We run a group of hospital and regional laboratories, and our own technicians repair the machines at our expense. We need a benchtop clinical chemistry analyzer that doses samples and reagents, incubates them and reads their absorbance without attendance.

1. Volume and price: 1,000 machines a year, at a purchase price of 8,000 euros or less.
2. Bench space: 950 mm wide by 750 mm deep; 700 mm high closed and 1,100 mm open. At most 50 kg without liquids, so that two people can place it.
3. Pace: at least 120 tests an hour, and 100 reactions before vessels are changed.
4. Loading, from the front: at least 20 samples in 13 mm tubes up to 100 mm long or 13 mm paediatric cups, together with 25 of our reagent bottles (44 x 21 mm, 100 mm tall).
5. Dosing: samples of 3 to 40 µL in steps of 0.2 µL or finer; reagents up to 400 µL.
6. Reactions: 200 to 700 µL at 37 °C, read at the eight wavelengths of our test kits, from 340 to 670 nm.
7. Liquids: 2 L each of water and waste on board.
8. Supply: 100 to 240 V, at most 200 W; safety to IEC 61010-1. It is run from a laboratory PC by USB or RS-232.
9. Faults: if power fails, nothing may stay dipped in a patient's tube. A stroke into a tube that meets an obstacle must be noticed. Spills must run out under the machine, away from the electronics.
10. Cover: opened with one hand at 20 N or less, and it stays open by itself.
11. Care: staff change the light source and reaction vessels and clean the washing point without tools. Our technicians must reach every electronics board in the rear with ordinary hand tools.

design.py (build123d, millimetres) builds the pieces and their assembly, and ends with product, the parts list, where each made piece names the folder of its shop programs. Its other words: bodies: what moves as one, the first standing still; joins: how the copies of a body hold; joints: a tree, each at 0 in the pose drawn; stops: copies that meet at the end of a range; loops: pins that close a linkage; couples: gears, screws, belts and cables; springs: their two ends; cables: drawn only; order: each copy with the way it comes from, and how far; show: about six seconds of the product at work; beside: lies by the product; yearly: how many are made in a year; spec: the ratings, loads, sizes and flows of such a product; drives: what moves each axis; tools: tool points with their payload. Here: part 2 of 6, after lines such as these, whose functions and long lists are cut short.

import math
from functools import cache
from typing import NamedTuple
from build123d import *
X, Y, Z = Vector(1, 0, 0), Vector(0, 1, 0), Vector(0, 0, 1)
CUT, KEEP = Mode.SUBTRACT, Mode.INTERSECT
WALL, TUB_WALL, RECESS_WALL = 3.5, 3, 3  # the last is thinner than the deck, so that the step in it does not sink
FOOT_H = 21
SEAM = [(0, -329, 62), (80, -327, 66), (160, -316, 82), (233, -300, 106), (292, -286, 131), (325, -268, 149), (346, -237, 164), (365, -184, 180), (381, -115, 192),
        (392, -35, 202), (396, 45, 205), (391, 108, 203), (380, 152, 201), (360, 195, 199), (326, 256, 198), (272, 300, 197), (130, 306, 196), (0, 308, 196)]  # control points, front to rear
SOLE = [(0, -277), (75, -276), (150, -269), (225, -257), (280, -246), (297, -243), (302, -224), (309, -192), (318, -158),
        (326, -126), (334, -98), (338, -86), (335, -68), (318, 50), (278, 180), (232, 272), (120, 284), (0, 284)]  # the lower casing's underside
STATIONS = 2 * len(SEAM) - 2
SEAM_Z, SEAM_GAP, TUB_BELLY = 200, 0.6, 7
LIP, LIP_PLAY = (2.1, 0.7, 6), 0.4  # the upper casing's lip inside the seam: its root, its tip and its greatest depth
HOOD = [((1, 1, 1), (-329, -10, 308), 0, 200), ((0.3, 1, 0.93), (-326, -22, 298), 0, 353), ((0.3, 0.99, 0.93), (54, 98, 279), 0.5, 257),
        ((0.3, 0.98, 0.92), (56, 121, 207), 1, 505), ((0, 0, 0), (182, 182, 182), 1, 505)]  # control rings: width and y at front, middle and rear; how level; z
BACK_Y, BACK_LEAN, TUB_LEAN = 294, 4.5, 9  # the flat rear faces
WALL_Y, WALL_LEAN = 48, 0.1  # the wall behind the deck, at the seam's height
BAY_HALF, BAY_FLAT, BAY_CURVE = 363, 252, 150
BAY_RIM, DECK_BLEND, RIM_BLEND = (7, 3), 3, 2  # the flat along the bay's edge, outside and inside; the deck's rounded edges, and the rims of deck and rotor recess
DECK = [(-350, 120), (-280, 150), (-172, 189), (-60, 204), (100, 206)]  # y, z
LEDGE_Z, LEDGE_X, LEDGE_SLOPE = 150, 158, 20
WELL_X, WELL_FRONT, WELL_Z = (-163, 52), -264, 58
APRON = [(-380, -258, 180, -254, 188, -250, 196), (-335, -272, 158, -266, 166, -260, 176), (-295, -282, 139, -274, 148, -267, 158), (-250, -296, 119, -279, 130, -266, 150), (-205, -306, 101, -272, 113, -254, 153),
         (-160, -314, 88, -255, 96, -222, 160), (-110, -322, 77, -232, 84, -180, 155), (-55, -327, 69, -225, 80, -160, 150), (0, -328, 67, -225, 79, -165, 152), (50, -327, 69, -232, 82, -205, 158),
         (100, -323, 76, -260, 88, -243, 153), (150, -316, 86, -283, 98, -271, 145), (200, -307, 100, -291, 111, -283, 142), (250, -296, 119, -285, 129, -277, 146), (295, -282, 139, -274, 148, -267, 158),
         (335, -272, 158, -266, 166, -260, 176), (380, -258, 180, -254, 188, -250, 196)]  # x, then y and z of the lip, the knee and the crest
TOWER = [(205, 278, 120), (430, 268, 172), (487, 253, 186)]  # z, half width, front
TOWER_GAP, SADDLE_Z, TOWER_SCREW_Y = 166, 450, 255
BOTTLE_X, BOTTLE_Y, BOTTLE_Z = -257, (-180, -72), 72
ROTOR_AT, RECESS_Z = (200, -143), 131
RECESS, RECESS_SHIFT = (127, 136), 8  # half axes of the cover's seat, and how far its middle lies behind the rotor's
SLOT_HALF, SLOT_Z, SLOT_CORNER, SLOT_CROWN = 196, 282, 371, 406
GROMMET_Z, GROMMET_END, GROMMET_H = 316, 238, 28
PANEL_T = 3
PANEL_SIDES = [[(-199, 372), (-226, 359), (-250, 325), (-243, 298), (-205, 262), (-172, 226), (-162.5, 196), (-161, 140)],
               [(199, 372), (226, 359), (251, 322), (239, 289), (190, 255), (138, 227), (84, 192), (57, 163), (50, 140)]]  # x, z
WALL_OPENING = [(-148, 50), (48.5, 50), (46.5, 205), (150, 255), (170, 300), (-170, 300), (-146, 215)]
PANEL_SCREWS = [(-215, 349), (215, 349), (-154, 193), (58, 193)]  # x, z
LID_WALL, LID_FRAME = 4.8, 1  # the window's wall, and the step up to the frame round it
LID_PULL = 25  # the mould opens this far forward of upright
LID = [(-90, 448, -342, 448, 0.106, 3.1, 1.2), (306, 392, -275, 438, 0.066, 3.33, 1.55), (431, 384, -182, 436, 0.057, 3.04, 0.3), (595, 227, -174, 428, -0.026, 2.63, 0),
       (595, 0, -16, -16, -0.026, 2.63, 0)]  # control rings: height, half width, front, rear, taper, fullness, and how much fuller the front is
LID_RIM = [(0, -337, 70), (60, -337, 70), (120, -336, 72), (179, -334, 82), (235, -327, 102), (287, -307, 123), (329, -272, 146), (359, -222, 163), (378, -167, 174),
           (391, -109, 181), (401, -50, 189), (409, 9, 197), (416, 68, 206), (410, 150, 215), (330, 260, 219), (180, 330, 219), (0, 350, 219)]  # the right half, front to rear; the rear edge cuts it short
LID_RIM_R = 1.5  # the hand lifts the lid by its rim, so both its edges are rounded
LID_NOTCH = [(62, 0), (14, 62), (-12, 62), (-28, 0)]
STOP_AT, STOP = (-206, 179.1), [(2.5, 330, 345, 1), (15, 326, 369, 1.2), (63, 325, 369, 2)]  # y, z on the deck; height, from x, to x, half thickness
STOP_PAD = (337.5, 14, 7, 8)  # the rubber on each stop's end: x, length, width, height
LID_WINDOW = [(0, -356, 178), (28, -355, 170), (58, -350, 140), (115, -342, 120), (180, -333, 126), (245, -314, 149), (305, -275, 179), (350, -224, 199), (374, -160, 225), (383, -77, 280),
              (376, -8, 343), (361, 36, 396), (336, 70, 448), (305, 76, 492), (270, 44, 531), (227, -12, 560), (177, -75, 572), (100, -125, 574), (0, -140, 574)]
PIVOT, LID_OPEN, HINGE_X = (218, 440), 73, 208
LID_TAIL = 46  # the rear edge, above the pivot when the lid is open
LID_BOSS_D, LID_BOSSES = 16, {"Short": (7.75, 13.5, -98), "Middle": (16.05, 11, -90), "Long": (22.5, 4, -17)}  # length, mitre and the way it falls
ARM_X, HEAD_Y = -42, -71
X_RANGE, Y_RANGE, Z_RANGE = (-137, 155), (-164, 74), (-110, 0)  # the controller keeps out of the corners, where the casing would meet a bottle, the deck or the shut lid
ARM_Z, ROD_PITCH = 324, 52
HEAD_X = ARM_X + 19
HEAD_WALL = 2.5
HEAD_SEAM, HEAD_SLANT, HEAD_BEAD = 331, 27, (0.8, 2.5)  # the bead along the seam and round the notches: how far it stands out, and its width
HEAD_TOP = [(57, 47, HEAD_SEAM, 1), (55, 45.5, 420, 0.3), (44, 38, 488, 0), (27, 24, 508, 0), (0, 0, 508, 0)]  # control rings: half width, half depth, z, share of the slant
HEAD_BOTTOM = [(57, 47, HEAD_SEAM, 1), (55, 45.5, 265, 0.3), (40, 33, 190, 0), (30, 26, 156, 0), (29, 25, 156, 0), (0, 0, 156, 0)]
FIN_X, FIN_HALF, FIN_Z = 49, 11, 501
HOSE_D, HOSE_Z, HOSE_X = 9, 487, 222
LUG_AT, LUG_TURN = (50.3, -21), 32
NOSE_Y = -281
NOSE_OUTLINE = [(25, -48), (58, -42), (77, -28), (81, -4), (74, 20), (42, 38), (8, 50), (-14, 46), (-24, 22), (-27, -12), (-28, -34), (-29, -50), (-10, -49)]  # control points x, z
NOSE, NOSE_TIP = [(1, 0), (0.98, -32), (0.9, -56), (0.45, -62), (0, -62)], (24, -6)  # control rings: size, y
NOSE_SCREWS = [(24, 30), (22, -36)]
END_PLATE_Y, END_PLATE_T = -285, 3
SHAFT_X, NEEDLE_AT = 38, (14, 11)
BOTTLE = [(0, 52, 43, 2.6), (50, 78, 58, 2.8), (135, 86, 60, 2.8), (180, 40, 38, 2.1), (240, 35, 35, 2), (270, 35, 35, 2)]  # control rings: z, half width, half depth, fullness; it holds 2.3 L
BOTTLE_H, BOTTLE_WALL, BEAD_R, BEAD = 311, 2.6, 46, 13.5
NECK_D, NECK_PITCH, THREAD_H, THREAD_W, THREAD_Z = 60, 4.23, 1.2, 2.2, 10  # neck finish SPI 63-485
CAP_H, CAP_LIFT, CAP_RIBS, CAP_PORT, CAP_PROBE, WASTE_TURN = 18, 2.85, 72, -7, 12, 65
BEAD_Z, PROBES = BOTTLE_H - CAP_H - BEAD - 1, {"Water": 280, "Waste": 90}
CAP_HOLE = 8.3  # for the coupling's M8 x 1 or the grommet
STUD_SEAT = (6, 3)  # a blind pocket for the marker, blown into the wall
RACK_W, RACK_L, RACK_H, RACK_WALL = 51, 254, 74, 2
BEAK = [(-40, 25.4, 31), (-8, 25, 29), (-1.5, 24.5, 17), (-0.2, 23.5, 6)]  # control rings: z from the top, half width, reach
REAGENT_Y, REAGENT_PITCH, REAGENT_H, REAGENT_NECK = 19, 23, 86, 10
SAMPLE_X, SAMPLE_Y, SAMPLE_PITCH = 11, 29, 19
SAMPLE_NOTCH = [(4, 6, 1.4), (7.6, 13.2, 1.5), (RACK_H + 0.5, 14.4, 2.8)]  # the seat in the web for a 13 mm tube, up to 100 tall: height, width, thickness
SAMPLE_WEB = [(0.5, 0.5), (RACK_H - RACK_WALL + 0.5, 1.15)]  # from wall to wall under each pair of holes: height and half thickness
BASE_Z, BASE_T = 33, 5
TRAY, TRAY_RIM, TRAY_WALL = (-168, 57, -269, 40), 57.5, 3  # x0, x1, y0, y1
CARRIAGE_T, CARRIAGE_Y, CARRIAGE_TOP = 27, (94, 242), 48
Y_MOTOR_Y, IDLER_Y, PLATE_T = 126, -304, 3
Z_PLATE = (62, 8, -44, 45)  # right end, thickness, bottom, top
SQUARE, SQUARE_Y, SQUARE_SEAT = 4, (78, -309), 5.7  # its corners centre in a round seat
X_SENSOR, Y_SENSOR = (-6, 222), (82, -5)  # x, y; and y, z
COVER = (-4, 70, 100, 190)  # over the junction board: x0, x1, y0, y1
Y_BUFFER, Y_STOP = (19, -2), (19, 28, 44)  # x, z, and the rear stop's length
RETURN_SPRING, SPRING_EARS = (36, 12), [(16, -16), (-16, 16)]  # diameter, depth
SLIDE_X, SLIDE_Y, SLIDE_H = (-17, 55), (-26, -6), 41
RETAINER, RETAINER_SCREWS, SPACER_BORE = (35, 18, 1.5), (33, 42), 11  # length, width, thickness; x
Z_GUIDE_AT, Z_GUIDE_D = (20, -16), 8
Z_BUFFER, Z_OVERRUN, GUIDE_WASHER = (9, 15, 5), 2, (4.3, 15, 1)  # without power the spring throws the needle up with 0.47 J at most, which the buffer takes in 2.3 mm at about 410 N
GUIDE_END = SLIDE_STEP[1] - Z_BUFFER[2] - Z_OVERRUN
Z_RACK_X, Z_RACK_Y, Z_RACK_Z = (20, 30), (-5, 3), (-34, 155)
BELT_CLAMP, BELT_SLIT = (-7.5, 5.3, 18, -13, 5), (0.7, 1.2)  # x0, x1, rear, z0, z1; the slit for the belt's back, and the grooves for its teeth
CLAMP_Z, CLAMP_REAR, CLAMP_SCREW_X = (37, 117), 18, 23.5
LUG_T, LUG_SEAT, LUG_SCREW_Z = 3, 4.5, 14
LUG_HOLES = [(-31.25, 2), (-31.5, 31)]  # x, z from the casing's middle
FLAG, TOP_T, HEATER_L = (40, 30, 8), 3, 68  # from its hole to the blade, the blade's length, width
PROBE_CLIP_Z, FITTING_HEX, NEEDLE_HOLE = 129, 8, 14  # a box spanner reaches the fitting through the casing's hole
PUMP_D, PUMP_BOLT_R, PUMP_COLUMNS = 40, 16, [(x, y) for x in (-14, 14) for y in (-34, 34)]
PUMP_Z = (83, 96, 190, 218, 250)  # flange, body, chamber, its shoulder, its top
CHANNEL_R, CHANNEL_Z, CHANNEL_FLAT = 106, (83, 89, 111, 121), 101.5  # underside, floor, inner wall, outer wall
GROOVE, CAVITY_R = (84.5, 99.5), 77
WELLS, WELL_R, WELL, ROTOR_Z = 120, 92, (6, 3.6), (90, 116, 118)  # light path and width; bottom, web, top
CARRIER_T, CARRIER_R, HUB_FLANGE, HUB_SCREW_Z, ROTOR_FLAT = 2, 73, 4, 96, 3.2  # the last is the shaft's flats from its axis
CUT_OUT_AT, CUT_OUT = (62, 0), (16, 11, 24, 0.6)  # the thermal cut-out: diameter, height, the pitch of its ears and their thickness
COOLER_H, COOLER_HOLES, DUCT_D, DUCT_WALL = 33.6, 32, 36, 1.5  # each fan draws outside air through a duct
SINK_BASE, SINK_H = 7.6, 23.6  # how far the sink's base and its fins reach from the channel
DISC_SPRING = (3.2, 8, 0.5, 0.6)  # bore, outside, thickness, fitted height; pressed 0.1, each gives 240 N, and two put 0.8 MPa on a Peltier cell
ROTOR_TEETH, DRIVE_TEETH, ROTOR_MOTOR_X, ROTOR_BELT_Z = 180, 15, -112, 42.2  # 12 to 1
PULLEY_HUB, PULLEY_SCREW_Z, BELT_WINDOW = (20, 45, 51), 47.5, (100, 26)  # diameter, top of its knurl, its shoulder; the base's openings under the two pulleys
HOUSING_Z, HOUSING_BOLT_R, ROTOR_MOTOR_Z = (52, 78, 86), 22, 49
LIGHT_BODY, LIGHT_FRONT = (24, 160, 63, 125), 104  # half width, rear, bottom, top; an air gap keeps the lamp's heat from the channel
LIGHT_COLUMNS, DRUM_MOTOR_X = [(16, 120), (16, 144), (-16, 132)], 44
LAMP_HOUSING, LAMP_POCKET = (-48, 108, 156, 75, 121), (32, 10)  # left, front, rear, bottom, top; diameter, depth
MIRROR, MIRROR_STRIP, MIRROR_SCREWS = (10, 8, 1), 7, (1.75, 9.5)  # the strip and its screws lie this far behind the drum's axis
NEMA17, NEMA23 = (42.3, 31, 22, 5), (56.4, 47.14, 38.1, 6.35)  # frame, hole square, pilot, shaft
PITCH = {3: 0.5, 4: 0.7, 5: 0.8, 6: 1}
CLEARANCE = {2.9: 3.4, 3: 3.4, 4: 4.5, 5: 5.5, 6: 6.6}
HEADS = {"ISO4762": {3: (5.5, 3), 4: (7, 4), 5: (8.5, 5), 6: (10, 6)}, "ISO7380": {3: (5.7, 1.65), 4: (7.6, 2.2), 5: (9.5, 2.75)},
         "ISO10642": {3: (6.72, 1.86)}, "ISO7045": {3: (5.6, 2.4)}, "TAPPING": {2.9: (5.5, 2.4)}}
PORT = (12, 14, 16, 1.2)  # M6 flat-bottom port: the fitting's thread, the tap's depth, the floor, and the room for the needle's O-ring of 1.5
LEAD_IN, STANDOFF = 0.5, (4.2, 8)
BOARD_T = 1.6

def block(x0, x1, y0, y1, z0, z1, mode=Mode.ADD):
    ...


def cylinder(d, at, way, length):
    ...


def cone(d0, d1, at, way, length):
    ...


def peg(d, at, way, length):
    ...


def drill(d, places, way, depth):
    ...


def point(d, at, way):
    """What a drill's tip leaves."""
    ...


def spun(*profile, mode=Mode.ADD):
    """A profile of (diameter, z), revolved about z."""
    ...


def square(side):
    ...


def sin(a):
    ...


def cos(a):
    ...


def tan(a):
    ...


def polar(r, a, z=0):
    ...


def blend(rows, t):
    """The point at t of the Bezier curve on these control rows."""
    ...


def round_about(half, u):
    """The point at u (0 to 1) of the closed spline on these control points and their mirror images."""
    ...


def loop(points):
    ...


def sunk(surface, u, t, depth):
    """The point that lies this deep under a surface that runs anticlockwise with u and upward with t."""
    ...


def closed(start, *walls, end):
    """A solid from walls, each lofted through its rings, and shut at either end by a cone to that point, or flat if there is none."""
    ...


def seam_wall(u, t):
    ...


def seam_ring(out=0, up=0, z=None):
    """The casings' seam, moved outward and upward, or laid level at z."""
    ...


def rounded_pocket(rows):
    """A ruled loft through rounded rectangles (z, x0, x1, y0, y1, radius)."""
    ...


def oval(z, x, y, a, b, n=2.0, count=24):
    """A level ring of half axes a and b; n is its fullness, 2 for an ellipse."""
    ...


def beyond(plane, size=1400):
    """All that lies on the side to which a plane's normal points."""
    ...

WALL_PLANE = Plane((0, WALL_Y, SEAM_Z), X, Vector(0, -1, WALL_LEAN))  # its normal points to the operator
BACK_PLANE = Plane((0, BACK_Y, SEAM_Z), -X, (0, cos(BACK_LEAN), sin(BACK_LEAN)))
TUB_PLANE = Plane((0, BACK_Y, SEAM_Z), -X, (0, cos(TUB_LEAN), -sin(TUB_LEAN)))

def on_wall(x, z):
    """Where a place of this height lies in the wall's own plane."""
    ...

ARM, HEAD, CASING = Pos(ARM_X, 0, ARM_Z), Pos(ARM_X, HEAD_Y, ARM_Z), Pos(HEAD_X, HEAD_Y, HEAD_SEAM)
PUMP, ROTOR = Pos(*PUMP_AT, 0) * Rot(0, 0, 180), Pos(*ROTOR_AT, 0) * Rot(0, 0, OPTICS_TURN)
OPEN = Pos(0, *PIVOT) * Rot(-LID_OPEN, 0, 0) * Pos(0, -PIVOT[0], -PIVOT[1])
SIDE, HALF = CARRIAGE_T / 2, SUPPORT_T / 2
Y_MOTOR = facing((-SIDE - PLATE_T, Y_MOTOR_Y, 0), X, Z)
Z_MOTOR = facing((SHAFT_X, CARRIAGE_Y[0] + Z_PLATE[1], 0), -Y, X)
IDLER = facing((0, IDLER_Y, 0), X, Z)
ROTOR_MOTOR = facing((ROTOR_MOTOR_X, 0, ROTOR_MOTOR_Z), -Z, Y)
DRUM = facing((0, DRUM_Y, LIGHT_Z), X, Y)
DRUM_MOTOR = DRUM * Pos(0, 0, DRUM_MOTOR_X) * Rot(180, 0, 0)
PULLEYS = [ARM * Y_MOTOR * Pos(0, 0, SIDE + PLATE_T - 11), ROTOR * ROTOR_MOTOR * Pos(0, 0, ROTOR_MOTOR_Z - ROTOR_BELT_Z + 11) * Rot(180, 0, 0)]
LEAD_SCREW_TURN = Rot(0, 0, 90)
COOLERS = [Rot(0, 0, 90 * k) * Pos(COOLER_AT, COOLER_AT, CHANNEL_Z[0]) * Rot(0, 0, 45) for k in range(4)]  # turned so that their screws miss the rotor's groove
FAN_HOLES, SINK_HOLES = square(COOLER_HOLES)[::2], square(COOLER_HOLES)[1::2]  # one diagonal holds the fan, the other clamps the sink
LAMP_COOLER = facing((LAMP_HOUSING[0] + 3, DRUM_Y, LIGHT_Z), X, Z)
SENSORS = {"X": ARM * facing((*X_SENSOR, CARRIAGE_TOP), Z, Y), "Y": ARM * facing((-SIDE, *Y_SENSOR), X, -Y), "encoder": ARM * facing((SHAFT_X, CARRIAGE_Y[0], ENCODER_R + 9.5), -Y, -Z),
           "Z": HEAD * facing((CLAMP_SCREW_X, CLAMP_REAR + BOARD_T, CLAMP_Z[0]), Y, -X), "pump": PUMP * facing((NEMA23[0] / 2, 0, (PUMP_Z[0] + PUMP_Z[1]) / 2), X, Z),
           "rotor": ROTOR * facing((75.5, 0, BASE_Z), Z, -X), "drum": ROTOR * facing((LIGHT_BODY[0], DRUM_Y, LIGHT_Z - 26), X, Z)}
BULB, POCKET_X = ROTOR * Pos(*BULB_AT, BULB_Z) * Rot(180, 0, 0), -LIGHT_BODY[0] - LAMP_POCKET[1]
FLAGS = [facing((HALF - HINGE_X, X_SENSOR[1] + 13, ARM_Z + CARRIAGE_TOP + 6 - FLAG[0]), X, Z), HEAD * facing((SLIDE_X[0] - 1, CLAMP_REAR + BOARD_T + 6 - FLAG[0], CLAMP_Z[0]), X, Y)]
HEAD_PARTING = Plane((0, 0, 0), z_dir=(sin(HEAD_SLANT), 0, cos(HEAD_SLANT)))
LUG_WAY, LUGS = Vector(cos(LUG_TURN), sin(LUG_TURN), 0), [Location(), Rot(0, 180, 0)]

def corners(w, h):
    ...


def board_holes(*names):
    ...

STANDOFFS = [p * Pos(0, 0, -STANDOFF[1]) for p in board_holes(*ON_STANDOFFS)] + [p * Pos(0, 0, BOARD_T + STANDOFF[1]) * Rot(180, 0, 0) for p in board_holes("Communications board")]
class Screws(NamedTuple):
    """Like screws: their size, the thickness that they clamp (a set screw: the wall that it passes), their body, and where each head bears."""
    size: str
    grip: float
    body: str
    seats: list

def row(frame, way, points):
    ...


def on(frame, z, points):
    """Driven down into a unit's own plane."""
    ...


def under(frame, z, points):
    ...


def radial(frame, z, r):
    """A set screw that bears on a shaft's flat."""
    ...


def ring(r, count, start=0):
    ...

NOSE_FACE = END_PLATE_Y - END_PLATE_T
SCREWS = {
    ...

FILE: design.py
    "Y motor screw": Screws("ISO10642 M3x6", PLATE_T, "arm", on(ARM * Y_MOTOR, PLATE_T, square(NEMA17[1]))),
    "Y plate screw": Screws("ISO7380 M4x10", PLATE_T, "arm", row(ARM, X, [(-SIDE - PLATE_T, Y_MOTOR_Y + 38 + a, b) for a, b in corners(16, 24)])),
    "Y pulley screw": Screws("ISO4026 M3x4", 6, "y pulley", radial(PULLEYS[0], 3.25, NEMA17[3] / 2 - 0.5)),
    "Z plate screw": Screws("ISO4762 M4x35", CARRIAGE_T, "arm", row(ARM, X, [(-SIDE, CARRIAGE_Y[0] + Z_PLATE[1] / 2, z) for z in (-39, 39)])),
    "Y stop screw": Screws("ISO4762 M4x16", Z_PLATE[1], "arm", row(ARM, -Y, [(Y_STOP[0], CARRIAGE_Y[0] + Z_PLATE[1], Y_STOP[1])])),
    "Z motor screw": Screws("ISO4762 M3x12", Z_PLATE[1], "arm", on(ARM * Z_MOTOR, Z_PLATE[1], square(NEMA17[1]))),
    "Coupling screw": Screws("ISO4026 M3x4", 5, "z shaft", radial(ARM * Z_MOTOR, 18, NEMA17[3] / 2 - 0.5) + radial(ARM * Z_MOTOR, 31, SQUARE / 2)),
    "Arbor screw": Screws("ISO4026 M3x3", 3, "z shaft", row(ARM, -X, [(SHAFT_X + SQUARE / 2, NOSE_FACE - RETURN_SPRING[1] - 5.5, 0)])),
    "Arm sensor screw": Screws("ISO4762 M3x6", 2, "arm", [SENSORS[k] * Pos(0, 0, 2) for k in ("X", "Y", "encoder")]),
    "Board cover screw": Screws("ISO7045 M3x6", 1, "arm", on(ARM, CARRIAGE_TOP + 1, [(4, COVER[2] + 12), (4, COVER[3] - 12)])),
    "Arm board screw": Screws("ISO7045 M3x6", BOARD_T, "arm", [p * Pos(0, 0, BOARD_T) for p in board_holes("Arm board")]),
    "End plate screw": Screws("ISO7380 M5x12", END_PLATE_T, "arm", row(ARM, Y, [(0, NOSE_FACE, s * ROD_PITCH / 2) for s in (-1, 1)])),
    "Idler screw": Screws("ISO7380 M5x30", 22, "arm", under(ARM * IDLER, -17, [(0, 0)])),
    "Spring plate screw": Screws("ISO4762 M3x18", RETURN_SPRING[1] + 2, "arm", row(ARM, Y, [(SHAFT_X + x, NOSE_FACE - RETURN_SPRING[1] - 2, z) for x, z in SPRING_EARS])),
    "Spring cover screw": Screws("ISO7380 M3x8", END_PLATE_T, "arm", row(ARM, -Y, [(x, END_PLATE_Y, z) for x, z in NOSE_SCREWS])),
    "Belt clamp screw": Screws("ISO4762 M3x30", BELT_CLAMP[2] - SLIDE_Y[1], "head", row(HEAD, -Y, [(-3.5, BELT_CLAMP[2], 1)])),
    "Y flag screw": Screws("ISO7380 M3x5", 1, "head", row(HEAD, X, [(BELT_CLAMP[0] - 1, -2, Y_SENSOR[1])])),
    "Z flag screw": Screws("ISO7380 M3x6", 1, "head", [FLAGS[1] * Rot(180, 0, 0)]),
    "Rack pad screw": Screws("ISO7380 M3x10", 5, "head", row(HEAD, -Y, [(9, SLIDE_Y[1] + 5, z) for z in (-6, 6)])),
    "Retainer screw": Screws("ISO7380 M3x6", RETAINER[2], "head", on(HEAD, SLIDE_H + RETAINER[2], [(x, Z_GUIDE_AT[1]) for x in RETAINER_SCREWS])),
    "Lug screw": Screws("ISO7380 M3x8", LUG_T, "head", [p for lug in LUGS for p in row(CASING * lug, Y, [(x, SLIDE_Y[0] - LUG_T, z) for x, z in LUG_HOLES])]),
    "Needle casing screw": Screws("ISO10642 M3x8", LUG_SEAT - 0.5, "head", [p for lug in LUGS for p in row(CASING * lug, LUG_WAY, [
        Vector(-LUG_AT[0], LUG_AT[1], LUG_AT[0] * tan(HEAD_SLANT) + s * LUG_SCREW_Z) + LUG_WAY * 0.5 for s in (1, -1)])]),
    "Guide screw": Screws("ISO7380 M4x10", TOP_T, "needle", on(HEAD, Z_RACK_Z[1] + TOP_T, [Z_GUIDE_AT])),
    "Guide stop screw": Screws("ISO7380 M4x8", GUIDE_WASHER[2], "needle", under(HEAD, GUIDE_END - GUIDE_WASHER[2], [Z_GUIDE_AT])),
    "Z rack screw": Screws("ISO7380 M3x10", TOP_T, "needle", on(HEAD, Z_RACK_Z[1] + TOP_T, [(CLAMP_SCREW_X, sum(Z_RACK_Y) / 2)])),
    "Lower clamp screw": Screws("ISO4762 M3x25", CLAMP_REAR - Z_RACK_Y[1] + BOARD_T + 2, "needle", [SENSORS["Z"] * Pos(0, 0, 2)]),
    "Upper clamp screw": Screws("ISO4762 M3x20", CLAMP_REAR - Z_RACK_Y[1] + BOARD_T, "needle", row(HEAD, -Y, [(CLAMP_SCREW_X, CLAMP_REAR + BOARD_T, CLAMP_Z[1])])),
    "Pump motor screw": Screws("ISO4762 M4x12", 5, "frame", under(PUMP, PUMP_Z[0] - 5, square(NEMA23[1]))),
    "Pump body screw": Screws("ISO4762 M3x16", 7.5, "frame", under(PUMP, PUMP_Z[1] - 7.5, ring(PUMP_BOLT_R, 4, 45))),
    "Chamber screw": Screws("ISO4762 M3x35", PUMP_Z[3] - PUMP_Z[2], "frame", on(PUMP, PUMP_Z[3], ring(PUMP_BOLT_R, 4, 45))),
    "Lead screw set screw": Screws("ISO4026 M3x4", 5.5, "lead screw", radial(PUMP * LEAD_SCREW_TURN, PUMP_Z[1] + 4.5, NEMA23[3] / 2 - 0.5)),
    "Housing screw": Screws("ISO4762 M4x10", CHANNEL_Z[0] - HOUSING_Z[1], "frame", under(ROTOR, HOUSING_Z[1], ring(HOUSING_BOLT_R, 3, 30))),
    "Cooler screw": Screws("ISO4762 M3x14", SINK_BASE + DISC_SPRING[3], "frame", [p for c in COOLERS for p in under(ROTOR * c, -SINK_BASE - DISC_SPRING[3], SINK_HOLES)]),
    "Cooler fan screw": Screws("ISO7380 M3x16", COOLER_H - SINK_H + DUCT_WALL, "frame", [p for c in COOLERS for p in under(ROTOR * c, -COOLER_H - DUCT_WALL, FAN_HOLES)]),
    "Cut-out screw": Screws("ISO7045 M3x6", CUT_OUT[3], "frame", under(ROTOR * Pos(CUT_OUT_AT), CHANNEL_Z[0] - CUT_OUT[3], [(s * CUT_OUT[2] / 2, 0) for s in (-1, 1)])),
    "Channel cover screw": Screws("ISO7380 M3x8", 1.5, "frame", on(ROTOR, CHANNEL_Z[2] + 1.5, ring(CAVITY_R + 3.5, 3))),
    "Photometry board screw": Screws("ISO7045 M3x10", BOARD_T + 3, "frame", [p * Pos(0, 0, BOARD_T) for p in board_holes("Photometry board")]),
    "Rotor motor screw": Screws("ISO10642 M3x6", PLATE_T, "frame", on(ROTOR * ROTOR_MOTOR, PLATE_T, square(NEMA17[1]))),
    "Rotor plate screw": Screws("ISO4762 M4x20", ROTOR_MOTOR_Z - BASE_Z, "frame", on(ROTOR, ROTOR_MOTOR_Z, [(ROTOR_MOTOR_X - 14, s * 30) for s in (-1, 1)])),
    "Drive pulley screw": Screws("ISO4026 M3x4", 5, "rotor drive", radial(PULLEYS[1], 3.25, NEMA17[3] / 2 - 0.5)),
    "Rotor pulley screw": Screws("ISO7380 M4x10", 1.5, "rotor", under(ROTOR, ROTOR_BELT_Z - 5.7, [(0, 0)])),
    "Pulley hub screw": Screws("ISO4026 M4x6", PULLEY_HUB[0] / 2 - ROTOR_FLAT, "rotor", radial(ROTOR, PULLEY_SCREW_Z, ROTOR_FLAT)),
    "Rotor hub screw": Screws("ISO4026 M4x6", 10 - ROTOR_FLAT, "rotor", radial(ROTOR, HUB_SCREW_Z, ROTOR_FLAT)),
    "Carrier screw": Screws("ISO10642 M3x6", CARRIER_T, "rotor", on(ROTOR, ROTOR_Z[1], ring(14.5, 3, 60))),
    "Drum motor screw": Screws("ISO4762 M4x35", DRUM_MOTOR_X - LIGHT_BODY[0] + 5, "frame", under(ROTOR * DRUM_MOTOR, -5, square(NEMA23[1]))),
    "Drum screw": Screws("ISO4026 M3x5", 6, "drum", radial(ROTOR * DRUM, 36, NEMA23[3] / 2 - 0.5)),
    "Lamp housing screw": Screws("ISO4762 M3x35", SINK_BASE - 3 - LAMP_HOUSING[0] - LIGHT_BODY[0], "frame", under(ROTOR * LAMP_COOLER, -SINK_BASE, SINK_HOLES)),
    "Lamp fan screw": Screws("ISO7380 M3x16", COOLER_H - SINK_H, "frame", under(ROTOR * LAMP_COOLER, -COOLER_H, FAN_HOLES)),
    "Mirror screw": Screws("ISO7380 M3x5", 1, "frame", on(ROTOR * DRUM, POCKET_X + 1, [(MIRROR_SCREWS[0], s * MIRROR_SCREWS[1]) for s in (1, -1)])),
}


def sizes_of(name):
    kind, size = SCREWS[name].size.split()
    d, length = (float(v) for v in size.lstrip("M").split("x"))
    return kind, d, length


def ways_in(name, frame):
    """Where each head bears, in a piece's own frame, and the way in which the screw is driven."""
    planes = [Plane(frame.inverse() * seat) for seat in SCREWS[name].seats]
    return [(p.origin, -p.z_dir) for p in planes]


def clear(frame, *names):
    """Clearance holes."""
    for name in names:
        kind, d, _ = sizes_of(name)
        for start, way in ways_in(name, frame):
            drill(CLEARANCE[d], [start - way * 0.01], way, SCREWS[name].grip + 0.02)
            if kind == "ISO10642":
                head = HEADS[kind][d][0]
                add(cone(head + 2, d, start - way, way, (head + 2 - d) / 2), mode=CUT)


def tap(frame, *names, through=0):
    """Tapped holes: through a wall of this thickness, or blind, with the pilot three pitches deeper than the thread."""
    for name in names:
        (kind, d, length), grip = sizes_of(name), SCREWS[name].grip
        for start, way in ways_in(name, frame):
            if kind == "ISO4026":
                drill(d, [start - way * (through or grip + 0.5)], way, (through or grip + 0.5) + 1.2)
            elif through:
                drill(d, [start + way * grip], way, through)
            else:
                blind_thread(d, start + way * grip, way, length - grip + 2 * PITCH[d])


def blind_thread(d, start, way, depth):
    pilot = depth + 3 * PITCH[d]
    add([cylinder(d, start, way, depth), cylinder(d - PITCH[d], start, way, pilot), point(d - PITCH[d], Vector(start) + way * pilot, way)], mode=CUT)


def port(start, way):
    add([cylinder(6, start, way, PORT[1]), cylinder(6 - PITCH[6], start, way, PORT[2])], mode=CUT)


def standoff_holes(frame):
    for place in STANDOFFS:
        add(cylinder(STANDOFF[0], (0, 0, -0.01), Z, BASE_T + 0.02).moved(frame.inverse() * place), mode=CUT)


# ---- Lower casing
def tub_surface(u, t):
    low, high = round_about([(x, y, FOOT_H) for x, y in SOLE], u + 0.5), round_about(SEAM, u + 0.5) - Z * SEAM_GAP
    middle = (low + high) / 2
    return Vector(blend([low, middle + Vector(middle.X, middle.Y).normalized() * TUB_BELLY * (high.Z - low.Z) / SEAM_Z * 2, high], t))


@cache
def tub_body(depth):
    """The lower casing as a solid, this far under its outer face."""
    places = [k / (2 * STATIONS) for k in range(2 * STATIONS)]
    def level(u, z):
        t = (z - FOOT_H) / (tub_surface(u, 1).Z - FOOT_H)
        for _ in range(2):
            t += (z - sunk(tub_surface, u, t, depth).Z) / (tub_surface(u, 1).Z - FOOT_H)
        p = sunk(tub_surface, u, t, depth)
        return Vector(p.X, p.Y, z), t
    heel, foot = [level(u, FOOT_H + depth)[0] for u in places], [level(u, FOOT_H + 8) for u in places]
    edge = [loop([Vector(blend([h - Vector(h.X, h.Y).normalized() * (8 - depth), h, f], t)) for h, (f, _) in zip(heel, foot)]) for t in (0, 0.33, 0.67, 1)]
    rings = [loop([sunk(tub_surface, u, t + (1.1 + depth / 80 - t) * k / 3, depth) for u, (_, t) in zip(places, foot)]) for k in (1, 2, 3)]
    with BuildPart() as body:
        add(closed(None, edge, [edge[-1], *rings], end=(0, 0, 300 + 20 * depth)))
        add(beyond(TUB_PLANE.offset(-depth)), mode=CUT)
    return body.solid()


# ---- Upper casing
def hood_surface(u, t):
    at, row = round_about(SEAM, u + 0.5), blend([(*w, *y, level, z) for w, y, level, z in HOOD], t)
    width, y = blend(list(zip(row[:3], row[3:6])), (at.Y - SEAM[0][1]) / (SEAM[-1][1] - SEAM[0][1]))
    return Vector(at.X * width, y, row[7] + (1 - row[6]) * (at.Z - SEAM_Z))

def lip_rings():
    """Root, tip, heel and back of the lip. Its face follows the lower casing's wall, so it is shorter where that lies flatter."""
    (width, tip, deepest), rows = LIP, []
    for u in (k / STATIONS for k in range(STATIONS)):
        at, normal = seam_wall(u, 0), tub_surface(u, 1) - sunk(tub_surface, u, 1, 1)
        inward, level = sunk(seam_wall, u, 0, 1) - at, math.hypot(normal.X, normal.Y)
        root, slope = TUB_WALL / level + LIP_PLAY, max(-normal.Z / level, tan(3))
        down = Z * (-1 / math.hypot(1 / deepest, slope / (width - tip)))
        rows.append([at + inward * root, at + inward * (root - slope * down.Z) + down, at + inward * 9 + down, at + inward * (root + width)])
    return [loop(list(points)) for points in zip(*rows)]


def hood_dome(depth):
    start = 0.06 if depth else 0  # inside, the wall tapers from the lip's root up to here
    rings = [loop([sunk(hood_surface, k / STATIONS, start + (0.988 - start) * row / 13, depth) for k in range(STATIONS)]) for row in range(14)]
    root, tip, heel, back = lip_rings()
    edge = [seam_ring(-depth, z=20), back, rings[0]] if depth else [seam_ring(-9, z=30), heel, tip, root, rings[0]]
    return closed((0, 0, 10 if depth else 20), *map(list, zip(edge, edge[1:])), rings, end=(0, HOOD[-1][1][0], HOOD[-1][3] - depth))


def towers(depth):
    rows = [(z - depth * (k == 2), depth - half, half - depth, front + depth, BACK_Y + 4 - (z - SEAM_Z) * tan(BACK_LEAN) - depth, 44 - depth) for k, (z, half, front) in enumerate(TOWER)]
    with BuildPart() as body:
        add(rounded_pocket(rows))
        with BuildSketch(Plane.XZ) as saddle:
            foot, head = TOWER_GAP - 20 + 0.5 * depth, TOWER_GAP + 10 + 1.1 * depth
            Polygon((-foot, SADDLE_Z - depth), (foot, SADDLE_Z - depth), (head, 500), (-head, 500), align=None)
        extrude(amount=-400, mode=CUT)
    return body.solid()


def bay_walls(depth):
    """The room in front of the wall that rises behind the deck."""
    rings = []
    for z in (40, 520):
        half, flat = BAY_HALF + (z - SEAM_Z) * tan(1.5) + 0.6 * depth, BAY_FLAT
        rear = WALL_Y + (z - SEAM_Z) * WALL_LEAN + depth
        with BuildLine(Plane.XY.offset(z)) as ring:
            for s in (1, -1):
                Bezier((s * flat, rear), (s * (flat + half) / 2 + s * 6, rear), (s * half, rear - 0.45 * (BAY_CURVE + depth)), (s * half, rear - BAY_CURVE - depth))
                Polyline((s * half, rear - BAY_CURVE - depth), (s * (half + 30), -420), (0, -420))
            Line((-flat, rear), (flat, rear))
        rings.append(ring.wire())
    return Solid.make_loft(rings, ruled=True)


def above_deck(depth):
    with BuildPart() as room:
        with BuildSketch(Plane.YZ):
            with BuildLine():
                deck = Spline([(y + depth * 0.3 * (y < -100), z - depth) for y, z in DECK])
                Polyline(deck @ 1, (DECK[-1][0], 540), (DECK[0][0], 540), deck @ 0)
            make_face()
        extrude(amount=450, both=True)
    return room.solid()


def apron(depth):
    """The room over the saddle that sweeps down between the bottles and the rotor."""
    def column(x, *v):
        return [Vector(x, *blend(list(zip(v[::2], v[1::2])), t / 8)) for t in range(9)]
    grid = [[c[0] + (c[0] - c[1]).normalized() * 14, *c, c[-1] + (c[-1] - c[-2]).normalized() * 14] for c in (column(*row) for row in APRON)]
    near = lambda items, k: (items[max(k - 1, 0)], items[min(k + 1, len(items) - 1)])
    rings = []
    for i, c in enumerate(grid):
        (left, right), points = near(grid, i), []
        for j, p in enumerate(c):
            a, b = near(c, j)
            up, along = (right[j] - left[j]).cross(b - a).normalized(), (b - a).normalized()
            flat = X.cross(along)
            points.append(p - flat * (depth / flat.dot(up)))
        corners = [points[-1], Vector(p.X, points[-1].Y + 6, 260), Vector(p.X, -400, 260), Vector(p.X, -400, points[0].Z), points[0]]
        rings.append(Wire([Edge.make_spline(points, parameters=list(range(len(points)))), *(Edge.make_line(a, b) for a, b in zip(corners, corners[1:]))]))
    return Solid.make_loft(rings)


def ledge(depth):
    """The room that the needle casing needs beside the racks."""
    return rounded_pocket([(LEDGE_Z - depth, 0, LEDGE_X + depth, -300, 130, 10), (220, -2, LEDGE_X + 16 + depth, -302, 130, 10)])


def rotor_recess(depth):
    (x, y), (a, b) = ROTOR_AT, [r + min(depth, RECESS_WALL) for r in RECESS]
    pit = Solid.make_loft([oval(z, x, y + RECESS_SHIFT, a - inset, b - inset) for z, inset in ((RECESS_Z - depth, 6), (230, 3))], ruled=True)
    seat = Solid.make_loft([oval(z, x, y + RECESS_SHIFT, a - inset, b - inset) for z, inset in ((RECESS_Z + 3 - depth, 1.5), (235, -0.5))], ruled=True)
    return pit + (seat & above_deck(depth).moved(Pos(0, 0, -11)))


def ridges(body, where):
    """The sharp outer edges whose middles lie there."""
    faces, found = [(face, face.edges()) for face in body.faces()], []
    for edge in body.edges().filter_by(lambda e: e.length > 10.5 and where(e @ 0.5)):
        normals = [face.normal_at(edge @ 0.5) for face, edges in faces if any(edge.is_same(e) for e in edges)]
        if normals[0].get_angle(normals[-1]) > 30 and not body.is_inside(edge @ 0.5 + (normals[0] - normals[-1]).normalized()):
            found.append(edge)
    return found


@cache
def hood_body(depth):
    """The upper casing as a solid, this far under its outer face."""
    d, (left, right), (front, rear) = depth, WELL_X, BOTTLE_Y
    floor = WELL_Z + (WALL - d) / 10 if d else WELL_Z - 12
    with BuildPart() as bay:
        add(above_deck(d))
        add(rounded_pocket([(floor, left - d, right + d, WELL_FRONT - d, 120, 6 + d), (220, left - 4 - d, right + 4 + d, WELL_FRONT - 4 - d, 120, 6 + d)]))
        add(ledge(d))
        with BuildSketch(Plane.XZ.offset(300)):
            edge = LEDGE_Z - d / cos(LEDGE_SLOPE)
            Polygon((left + 20, edge - 20 * tan(LEDGE_SLOPE)), (left + 20, 260), (left - 200, 260), (left - 200, edge + 200 * tan(LEDGE_SLOPE)), align=None)
        extrude(amount=-430)
        add(bay_walls(d), mode=KEEP)
    with BuildPart() as body:
        add(hood_dome(d))
        add(towers(d))
        add(beyond(BACK_PLANE.offset(-d)), mode=CUT)
        add(bay.part, mode=CUT)
        add(apron(d), mode=CUT)
        add(rotor_recess(d), mode=CUT)
        add(rounded_pocket([(z - d * (z < 100), BOTTLE_X - a - d, BOTTLE_X + a + d, front - b - d, rear + b + d, r + d) for z, a, b, r in ((BOTTLE_Z, 57, 47, 42), (135, 73, 57, 50), (220, 76, 60, 52))]), mode=CUT)
        chamfer(ridges(body.part, lambda p: -135 < p.Y < 80 and (p.Z > 250 or abs(p.X) > 355 and p.Z > 195)), BAY_RIM[bool(d)])
        if not d:
            in_recess = lambda p: math.dist((p.X, p.Y - RECESS_SHIFT), ROTOR_AT) < RECESS[1] + 4
            fillet(ridges(body.part, lambda p: WELL_FRONT - 20 < p.Y < 0 and p.Z > 70 and abs(p.X) < 340 and not in_recess(p)), DECK_BLEND)
            fillet(ridges(body.part, lambda p: in_recess(p) and p.Y > -240 and p.X < LEDGE_X + 8), RIM_BLEND)
            fillet(max(ridges(body.part, in_recess), key=lambda edge: edge.length), RIM_BLEND)
            fillet(ridges(body.part, lambda p: p.Y < -300 and p.Z > 65 or abs(p.X) > 340 and p.Y < -180), RIM_BLEND)
    return body.solid()


# ---- Lid
LID_WAY = Vector(0, -sin(LID_PULL), cos(LID_PULL))
LID_HEART = Vector(0, -118, 111)


def lid_surface(u, t):
    height, half, front, rear, taper, fullness, fuller = blend(LID, t)
    c, s = cos(90 + 360 * u), sin(90 + 360 * u)
    n = fullness - fuller * s
    r = (abs(c) ** n + abs(s) ** n) ** (-1 / n)
    return Vector(half * r * c * (1 + taper * r * s), (front + rear) / 2 + (rear - front) / 2 * r * s, height).rotate(Axis.X, LID_PULL)


@cache
def lid_dome(depth):
    rings = [loop([sunk(lid_surface, k / 40, t, depth) for k in range(40)]) for t in (*(k / 14 for k in range(14)), 0.985)]
    return closed(LID_WAY * (LID[0][0] - 40 - depth), rings, end=Vector(0, LID[-1][2], LID[-1][0] - depth).rotate(Axis.X, LID_PULL))


def lid_window():
    """What is seen of the window from the lid's heart."""
    count = 2 * len(LID_WINDOW) - 2
    rings = [loop([LID_HEART + (round_about(LID_WINDOW, k / count) - LID_HEART) * f for k in range(count)]) for f in (0.6, 1.5)]
    return closed(LID_HEART, rings, end=LID_HEART + LID_WAY * 1500)


def under_rim(lift):
    """All that lies below the lid's rim. Its face runs level toward the lid's heart, and so ends the wall squarely all round."""
    points, heart = [*LID_RIM[::-1], *((-x, y, z) for x, y, z in LID_RIM[1:-1])], LID_HEART.Y
    foot, outer, inner = (loop([Vector(x * f, heart + (y - heart) * f, z + lift - drop) for x, y, z in points]) for f, drop in ((2, 500), (2, 0), (0.6, 0)))
    return closed((0, heart, -600), [foot, outer], [outer, inner], end=LID_HEART)


def lid_scrap(lift=0, rim_lift=0):
    """All that lies below the lid's rim and behind its rear edge, with the notches for the hinge towers."""
    with BuildPart() as scrap:
        add(under_rim(rim_lift))
        tail = PIVOT[1] + LID_TAIL + lift
        with BuildSketch(Plane(OPEN.inverse() * Plane.XZ.offset(-700).location)) as rear:
            notch = [(HINGE_X + dx, tail + dz) for dx, dz in LID_NOTCH]
            Polygon((-620, -200), (620, -200), (620, tail), *notch, *((-x, z) for x, z in notch[::-1]), (-620, tail), align=None)
            fillet([v for v in rear.vertices() if abs(v.X) < 400], 9)
        extrude(amount=860)
    return scrap.solid()


def lid_room(depth):
    """The hollow under the lid, with the two stops that stand on the deck."""
    with BuildPart() as room:
        add(lid_dome(depth))
        for s in (1, -1):
            stop = rounded_pocket([(z, *sorted((s * inner, s * outer)), -t, t, 0.8) for z, inner, outer, t in STOP])
            add(stop.moved(Pos(0, *STOP_AT) * Rot(LID_PULL, 0, 0)), mode=CUT)
    return room.part


@cache
def make_lid():
    with BuildPart() as lid:
        add(lid_dome(0))
        add(lid_window() - lid_dome(LID_FRAME), mode=CUT)
        add(lid_room(LID_FRAME + LID_WALL), mode=CUT)
        add(lid_scrap(), mode=CUT)
        rim = lid.faces().sort_by_distance(Vector(LID_RIM[0]) - Z * LID_WALL + Y * LID_WALL / 2)[0]
        fillet(rim.edges().filter_by(lambda e: e.length > 4 * LID_WALL), LID_RIM_R)
    return lid.part


@cache
def lid_pad():
    """A length of rubber edge strip, as sold; it grips the stop's end."""
    _, length, width, height = STOP_PAD
    with BuildPart() as pad:
        with BuildSketch(Plane.YZ) as section:
            Rectangle(width, height, align=(Align.CENTER, Align.MIN))
            fillet(section.vertices().group_by(Axis.Y)[0], 2.5)
            with Locations((0, STOP[0][0])):
                Rectangle(2 * STOP[0][3] - 0.3, height, align=(Align.CENTER, Align.MIN), mode=CUT)
        extrude(amount=length / 2, both=True)
    return pad.part


def lid_boss(kind):
    """A length of tube, mitred to the lid's underside and cemented to it."""
    length, mitre, _ = LID_BOSSES[kind]
    with BuildPart() as boss:
        peg(LID_BOSS_D, (0, 0, 0), Z, length + 3)
        drill(5, [(0, 0, 0)], Z, length + 3)
        add(beyond(Plane((0, 0, length), z_dir=(sin(mitre), 0, cos(mitre))), 40), mode=CUT)
    return boss.part


def make_short_lid_boss():
    return lid_boss("Short")


def make_middle_lid_boss():
    return lid_boss("Middle")


def make_long_lid_boss():
    return lid_boss("Long")


# ---- Needle casing, about the middle of its seam
def head_surface(rows):
    def surface(u, t):
        a, b, z, slant = blend(rows, t)
        x = a * cos(90 + 360 * u) * (1 if rows is HEAD_TOP else -1)
        return Vector(x, b * sin(90 + 360 * u), z - HEAD_SEAM - slant * x * tan(HEAD_SLANT))
    return surface


@cache
def head_body(upper, depth):
    rows, s = (HEAD_TOP, 1) if upper else (HEAD_BOTTOM, -1)
    rings = [loop([sunk(head_surface(rows), k / 24, t, depth) for k in range(24)]) for t in (0.98 - k * 0.057 for k in range(18, -1, -1))]
    with BuildPart() as body:
        add(closed((0, 0, -s * (40 + 20 * depth)), rings, end=(0, 0, rows[-1][2] - HEAD_SEAM - s * depth)))
        if upper:
            add(rounded_pocket([(z - HEAD_SEAM, 0, FIN_X + out - depth, depth - FIN_HALF - out, FIN_HALF + out - depth, 8 - depth) for z, out in ((385, 2.2), (FIN_Z - 3 - depth, 0), (FIN_Z - depth, -2))]))
    return body.solid()


def head_notches(upper, grow=0):
    """The ways for the rods, the belt and the square shaft; each opens toward the seam."""
    s = 1 if upper else -1
    with BuildPart() as ways:
        with BuildSketch(Plane.XZ):
            for x, reach, r in ((0, ROD_PITCH / 2 + 0.5, 10.5 + grow), (SHAFT_X, 2.5 if upper else 6, 5.5 + grow)):
                with Locations((ARM_X + x - HEAD_X, ARM_Z - HEAD_SEAM + s * reach)):
                    Circle(r)
                    Polygon((-r, 0), (r, 0), (r + 0.8, -s * 60), (-r - 0.8, -s * 60), align=None)
        extrude(amount=70, both=True)
    return ways.part


def hose_slot():
    return rounded_pocket([(z, -FIN_Z + HEAD_SEAM + 5, -HOSE_Z + HEAD_SEAM - Z_RANGE[0] + 7, -w, w, 4) for z, w in ((35, 5.2), (80, 6))]).rotate(Axis.Y, 90)


def head_room(upper):
    """The hollow of a shell, with a flat seat for each lug."""
    with BuildPart() as room:
        add(head_body(upper, HEAD_WALL))
        for lug, s in zip(LUGS, (1, -1) if upper else (-1, 1)):
            seat = rounded_pocket([(s * z, -8, LUG_SEAT + (z - LUG_SCREW_Z - 4) * tan(0.6), -4 - z * tan(1), 4 + z * tan(1), 0.3) for z in (-12, 170)])
            add(seat.moved(lug * Pos(-LUG_AT[0], LUG_AT[1], LUG_AT[0] * tan(HEAD_SLANT)) * Rot(0, 0, LUG_TURN)), mode=CUT)
    return room.part


def head_bead(upper):
    proud, width = HEAD_BEAD
    with BuildPart() as bead:
        add(beyond((HEAD_PARTING.reverse() if upper else HEAD_PARTING).offset(-width), 600))
        add(head_notches(upper, width))
        add(head_body(upper, -proud), mode=KEEP)
    return bead.part


def head_shell(upper, drilled=True):
    with BuildPart() as shell:
        add(head_body(upper, 0))
        add(head_bead(upper))
        add(beyond(HEAD_PARTING.offset(0.2 if upper else -0.2), 600), mode=KEEP if upper else CUT)
        add(head_room(upper), mode=CUT)
        add(head_notches(upper), mode=CUT)
        if upper:
            add(hose_slot(), mode=CUT)
        else:
            drill(NEEDLE_HOLE, [(NEEDLE_AT[0] + ARM_X - HEAD_X, NEEDLE_AT[1], -120)], -Z, 80)
        if drilled:
            clear(CASING, "Needle casing screw")
    return shell.part


def make_needle_casing_top():
    return head_shell(True)


def make_needle_casing_bottom():
    return head_shell(False)


# ---- Spring cover, about the rods' middle on its open rear face
def nose_surface(u, t):
    size, y = blend(NOSE, t)
    k, f = divmod(u % 1 * len(NOSE_OUTLINE), 1)
    weights = [(1 - f) ** 3, 3 * f**3 - 6 * f * f + 4, -3 * f**3 + 3 * f * f + 3 * f + 1, f**3]
    x, z = (sum(NOSE_OUTLINE[(int(k) + i - 1) % len(NOSE_OUTLINE)][c] * w / 6 for i, w in enumerate(weights)) for c in (0, 1))
    return Vector(NOSE_TIP[0] + (x - NOSE_TIP[0]) * size, y, NOSE_TIP[1] + (z - NOSE_TIP[1]) * size)


@cache
def nose_body(depth):
    count = 3 * len(NOSE_OUTLINE)
    rings = [loop([sunk(nose_surface, k / count, t, depth) for k in range(count)]) for t in (-0.03 - depth / 50, *(k / 10 for k in range(1, 10)), 0.98)]
    return closed((NOSE_TIP[0], 20 + 20 * depth, NOSE_TIP[1]), rings, end=(NOSE_TIP[0], NOSE[-1][1] + depth, NOSE_TIP[1]))


def nose_room():
    with BuildPart() as room:
        add(nose_body(HEAD_WALL))
        for x, z in NOSE_SCREWS:
            add(cone(7, 8, (x, NOSE_FACE - NOSE_Y, z), -Y, 60) - cone(4, 3.3, (x, NOSE_FACE - NOSE_Y - 6, z), -Y, 38) - cylinder(4, (x, NOSE_FACE - NOSE_Y, z), -Y, 6), mode=CUT)
    return room.part


def make_spring_cover():
    with BuildPart() as cover:
        add(nose_body(0))
        block(-100, 150, 0, 60, -100, 100, CUT)
        add(nose_room(), mode=CUT)
    return cover.part


# ---- Bottles, standing on z = 0
def bottle_body(depth):
    rows = [blend(BOTTLE, k / 12) for k in range(13)]
    slopes = [[(q - p) / (b[0] - a[0]) for p, q in zip(a[1:3], b[1:3])] for a, b in zip([rows[0], *rows], [*rows[1:], rows[-1]])]
    lifts = [depth, *[0] * 12]
    with BuildPart() as body:
        add(Solid.make_loft([oval(z + lift, 0, 0, *(r + lift * s - depth * math.hypot(1, s) for r, s in zip((a, b), slope)), n) for (z, a, b, n), slope, lift in zip(rows, slopes, lifts)]))
        fillet(body.faces().sort_by(Axis.Z)[0].edges(), 9 - depth)
        with BuildSketch(Plane.XZ) as neck:
            middle, r, top = Vector(BEAD_R - BEAD, BEAD_Z), NECK_D / 2 - depth, BOTTLE_H + depth
            with BuildLine():
                bead = CenterArc(middle, BEAD - depth, -45, 115)
                foot, root = bead @ 0 - polar(14, 45), Vector(r, (bead @ 1).Y + ((bead @ 1).X - r) * tan(20))
                Polyline(bead @ 1, root, (r, top), (0, top), (0, foot.Y), foot, bead @ 0)
            make_face()
            fillet(neck.vertices().sort_by_distance(root)[0], 3 + depth)
        revolve(axis=Axis.Z)
    return body.solid()


def neck_thread(root, way, z, width=THREAD_W):
    """One and a half turns of a ridge that stands out from the radius root, outward or inward."""
    path = Helix(NECK_PITCH, 1.5 * NECK_PITCH, root, center=(0, 0, z))
    with BuildSketch(Plane.XZ) as section:
        Polygon(*((root + way * h, z + s * (width / 2 - h * tan(30))) for h, s in ((-0.3, -way), (THREAD_H, -way), (THREAD_H, way), (-0.3, way))), align=None)
    return Solid.sweep(section.sketch.face(), Wire(path.edges()), is_frenet=True).rotate(Axis.Z, 45)


def stud_seat(wall):
    """The marker's pocket with this much wall round it."""
    with BuildPart() as seat:
        peg(STUD_SEAT[0] + 2 * wall, (0, -BEAD_R - 2, BEAD_Z), Y, STUD_SEAT[1] + wall + 2)
        fillet(seat.faces().sort_by(Axis.Y)[-1].edges(), wall + 0.5)
    return seat.part


def bottle_outside():
    return bottle_body(0).cut(stud_seat(0)).fuse(neck_thread(NECK_D / 2, 1, BOTTLE_H - THREAD_Z))


def make_bottle():
    with BuildPart() as bottle:
        add(bottle_outside())
        add(bottle_body(BOTTLE_WALL).cut(stud_seat(BOTTLE_WALL)), mode=CUT)
    return bottle.part


def bottle_cap():
    """A ribbed screw ring; the cap's disc clicks in behind its bead, and stays still while it turns. z = 0 is the underside of its flange."""
    root = NECK_D / 2 + THREAD_H + 0.2
    with BuildPart() as cap:
        with BuildSketch(Plane.XZ):
            Polygon((25, 0), (root, 0), (root, -2.05), (NECK_D / 2 + 0.2, -2.05), (root, -3.6), (root, -CAP_H), (34, -CAP_H), (33.4, 0.8), (32, 2.2), (25, 2.2), align=None)
        revolve(axis=Axis.Z)
        rib = Solid.make_cone(0.9, 0.7, CAP_H - 3, Plane((33.8, 0, -CAP_H)))
        add([rib.rotate(Axis.Z, 360 * k / CAP_RIBS) for k in range(CAP_RIBS)])
        add(neck_thread(root, -1, -CAP_LIFT - THREAD_Z - NECK_PITCH / 2, 3.5))
    return cap.part


def make_cap_disc():
    with BuildPart() as disc:
        peg(NECK_D + 1.4, (0, 0, -2), Z, 2)
        peg(49.6, (0, 0, 0), Z, 2.2)
        spun((48, -2), (48.4, -4.5), (NECK_D - 8.4, -4.5), (NECK_D - 8, -3.5), (NECK_D - 8, -2))  # centres the liner
        drill(CAP_HOLE, [(CAP_PORT, 0, -2)], Z, 5)
        drill(4, [(CAP_PROBE, 0, -2)], Z, 5)
        drill(2, [(4, 16, -2)], Z, 5)  # vent
    return disc.part


# ---- Racks, standing on z = 0 with the front wall at y = 0
def beak(depth):
    rings = []
    for k in range(9):
        (z, a, b), (z1, _, b1) = blend(BEAK, k / 8), blend(BEAK, k / 8 + 1e-3)
        way = Vector(z1 - z, b - b1).normalized()
        rings.append(oval(RACK_H + z - depth * way.Y, 0, 3, a - depth, b - depth * way.X, 2.2))
    return Solid.make_loft(rings)


BEAK_PLANE = Plane((0, 0, RACK_H - 4), X, (0, -30, 27))


def rack_shell(z_draft):
    """The rack's outer body with its finger tab; z_draft is the way in which its sides and rear lean."""
    low, high = (0.7, 0) if z_draft > 0 else (0, 0.7)
    with BuildPart() as body:
        add(rounded_pocket([(z, d - RACK_W / 2, RACK_W / 2 - d, front, RACK_L - d, 2.5) for z, d, front in ((0, low, 0.7), (RACK_H, high, 0))]))
        with BuildPart(mode=Mode.PRIVATE) as tab:
            add(beak(0))
            add(beak(RACK_WALL), mode=CUT)
            add(beyond(BEAK_PLANE, 200), mode=KEEP)
            block(-50, 50, 1.5, 60, 0, 100, CUT)
        add(tab.part)
    return body.part


def reagent_pockets(grow=0):
    half, front = RACK_W / 2 - RACK_WALL, lambda k: REAGENT_Y + k * REAGENT_PITCH - REAGENT_PITCH / 2
    trough = rounded_pocket([(z, d - half - grow, half - d + grow, RACK_WALL + d - grow, RACK_L - RACK_WALL - d + grow, 1) for z, d in ((RACK_WALL - grow, 0.7), (RACK_H + 1, 0))])
    ribs = [rounded_pocket([(z, -half - 2, half + 2, front(k) - t, front(k) + t, 0.2) for z, t in ((0, 0.75), (22, 0.5))]) for k in range(11)]
    return trough if grow else trough.cut(*ribs)


def make_reagent_rack():
    with BuildPart() as rack:
        add(rack_shell(1))
        add(reagent_pockets(), mode=CUT)
    return rack.part


SAMPLE_PLACES = [(s * SAMPLE_X, SAMPLE_Y + k * SAMPLE_PITCH) for k in range(12) for s in (-1, 1)]


def sample_room(grow=0):
    half = RACK_W / 2 - RACK_WALL + grow
    return rounded_pocket([(z, d - half, half - d, RACK_WALL + d - grow, RACK_L - RACK_WALL - d + grow, 1) for z, d in ((-1, 0), (RACK_H - RACK_WALL + grow, 0.7))])


def sample_notch():
    """A tube stands in it. It runs up the hole as two shallow grooves, so that its pin draws."""
    with BuildPart() as notch:
        for z, width, thickness in SAMPLE_NOTCH:
            with BuildSketch(Plane.XY.offset(z)):
                Rectangle(width, thickness)
        loft(ruled=True)
    return notch.part


def make_sample_rack():
    half, notch = (RACK_W - RACK_WALL) / 2, sample_notch()
    with BuildPart() as rack:
        add(rack_shell(-1))
        add(sample_room(), mode=CUT)
        add([rounded_pocket([(z, -half, half, y - t, y + t, 0.2) for z, t in SAMPLE_WEB]) for _, y in SAMPLE_PLACES[::2]])
        add([Solid.make_cone(7.9, 8.3, 22, Plane((x, y, RACK_H - 23))) for x, y in SAMPLE_PLACES])
        add([Solid.make_cone(6.65, 6.9, 24, Plane((x, y, RACK_H - 23.5))) for x, y in SAMPLE_PLACES], mode=CUT)
        with Locations(*SAMPLE_PLACES):
            add(notch, mode=CUT)
    return rack.part


def reagent_bottle():
    with BuildPart() as bottle:
        add(rounded_pocket([(z, -w, w, -d, d, 3) for z, w, d in ((0, 22, 10.4), (REAGENT_H - 3, 22, 10.4), (REAGENT_H, 20.5, 9))]))
        peg(16, (REAGENT_NECK, 0, REAGENT_H), Z, 14)
        for z in (4, 9):
            peg(18, (REAGENT_NECK, 0, REAGENT_H + z), Z, 2)
        add(rounded_pocket([(z, -21, 21, -9.4, 9.4, 2) for z in (1, REAGENT_H - 3)]), mode=CUT)
        drill(14, [(REAGENT_NECK, 0, REAGENT_H - 4)], Z, 20)
    return bottle.part


def sample_cup():
    """A 13 mm paediatric cup; z = 0 is the shoulder on which it hangs."""
    with BuildPart() as cup:
        with BuildSketch(Plane.XZ):
            Polygon((0, -22), (3, -22), (6.3, -12), (6.5, 0), (7.3, 0), (7.3, 11), (6.4, 11), (5.5, -11.5), (2.4, -21), (0, -21), align=None)
        revolve(axis=Axis.Z)
    return cup.part


# ---- Front casing and its grommets, in the wall's plane
def slot_outline():
    """The arm's slot."""
    with BuildSketch() as slot:
        with BuildLine():
            crown = ThreePointArc(on_wall(-SLOT_HALF, SLOT_CORNER), on_wall(0, SLOT_CROWN), on_wall(SLOT_HALF, SLOT_CORNER))
            Polyline(crown @ 1, on_wall(SLOT_HALF + 5, SLOT_Z), on_wall(-SLOT_HALF - 5, SLOT_Z), crown @ 0)
        make_face()
        fillet(slot.vertices().group_by(Axis.Y)[0], 24)
    return slot.sketch


def grommet_outline(s, grow=0, inner=SLOT_HALF - 6):
    with BuildSketch() as outline:
        with Locations(on_wall(s * (GROMMET_END - GROMMET_H / 2), GROMMET_Z)):
            Circle(GROMMET_H / 2 + grow)
        with Locations(on_wall(s * (inner + GROMMET_END - GROMMET_H / 2) / 2, GROMMET_Z)):
            Rectangle(GROMMET_END - GROMMET_H / 2 - inner, GROMMET_H + 2 * grow)
    return outline.sketch


def make_front_casing():
    with BuildPart() as panel:
        with BuildSketch():
            with BuildLine():
                left, right = (Spline([on_wall(*p) for p in side]) for side in PANEL_SIDES)
                Polyline(left @ 1, on_wall(PANEL_SIDES[0][-1][0], TRAY_RIM + 1), on_wall(PANEL_SIDES[1][-1][0], TRAY_RIM + 1), right @ 1)
                Polyline(left @ 0, on_wall(-SLOT_HALF + 10, SLOT_CORNER - 3), on_wall(SLOT_HALF - 10, SLOT_CORNER - 3), right @ 0)
            make_face()
            add([slot_outline(), grommet_outline(1), grommet_outline(-1)], mode=CUT)
            with Locations([on_wall(*p) for p in PANEL_SCREWS]):
                Circle(2.25, mode=CUT)
        extrude(amount=PANEL_T)
    return panel.part


def make_grommet():
    """The right one, about the middle between the two."""
    middle, inner = Pos(0, -on_wall(0, GROMMET_Z)[1]), SLOT_HALF + 5
    with BuildPart() as grommet:
        for z, t, grow in ((0, PANEL_T, 0.3), (PANEL_T, 2, 2), (-1.5, 1.5, 1.2)):
            extrude(middle * Pos(0, 0, z) * grommet_outline(1, grow, inner), amount=t)
        drill(HOSE_D + 1, [(HOSE_X, 0, -2)], Z, 8)
    return grommet.part


def wall_opening(front=30, back=9):
    """What the front casing covers, and the slot above it."""
    with BuildPart() as opening:
        with BuildSketch(Plane(Pos(0, back, 0) * WALL_PLANE.location)) as outline:
            Polygon(*(on_wall(*p) for p in WALL_OPENING), align=None)
            add([slot_outline(), grommet_outline(1, 3), grommet_outline(-1, 3)])
        extrude(amount=back + front, dir=-Y)
    return opening.part
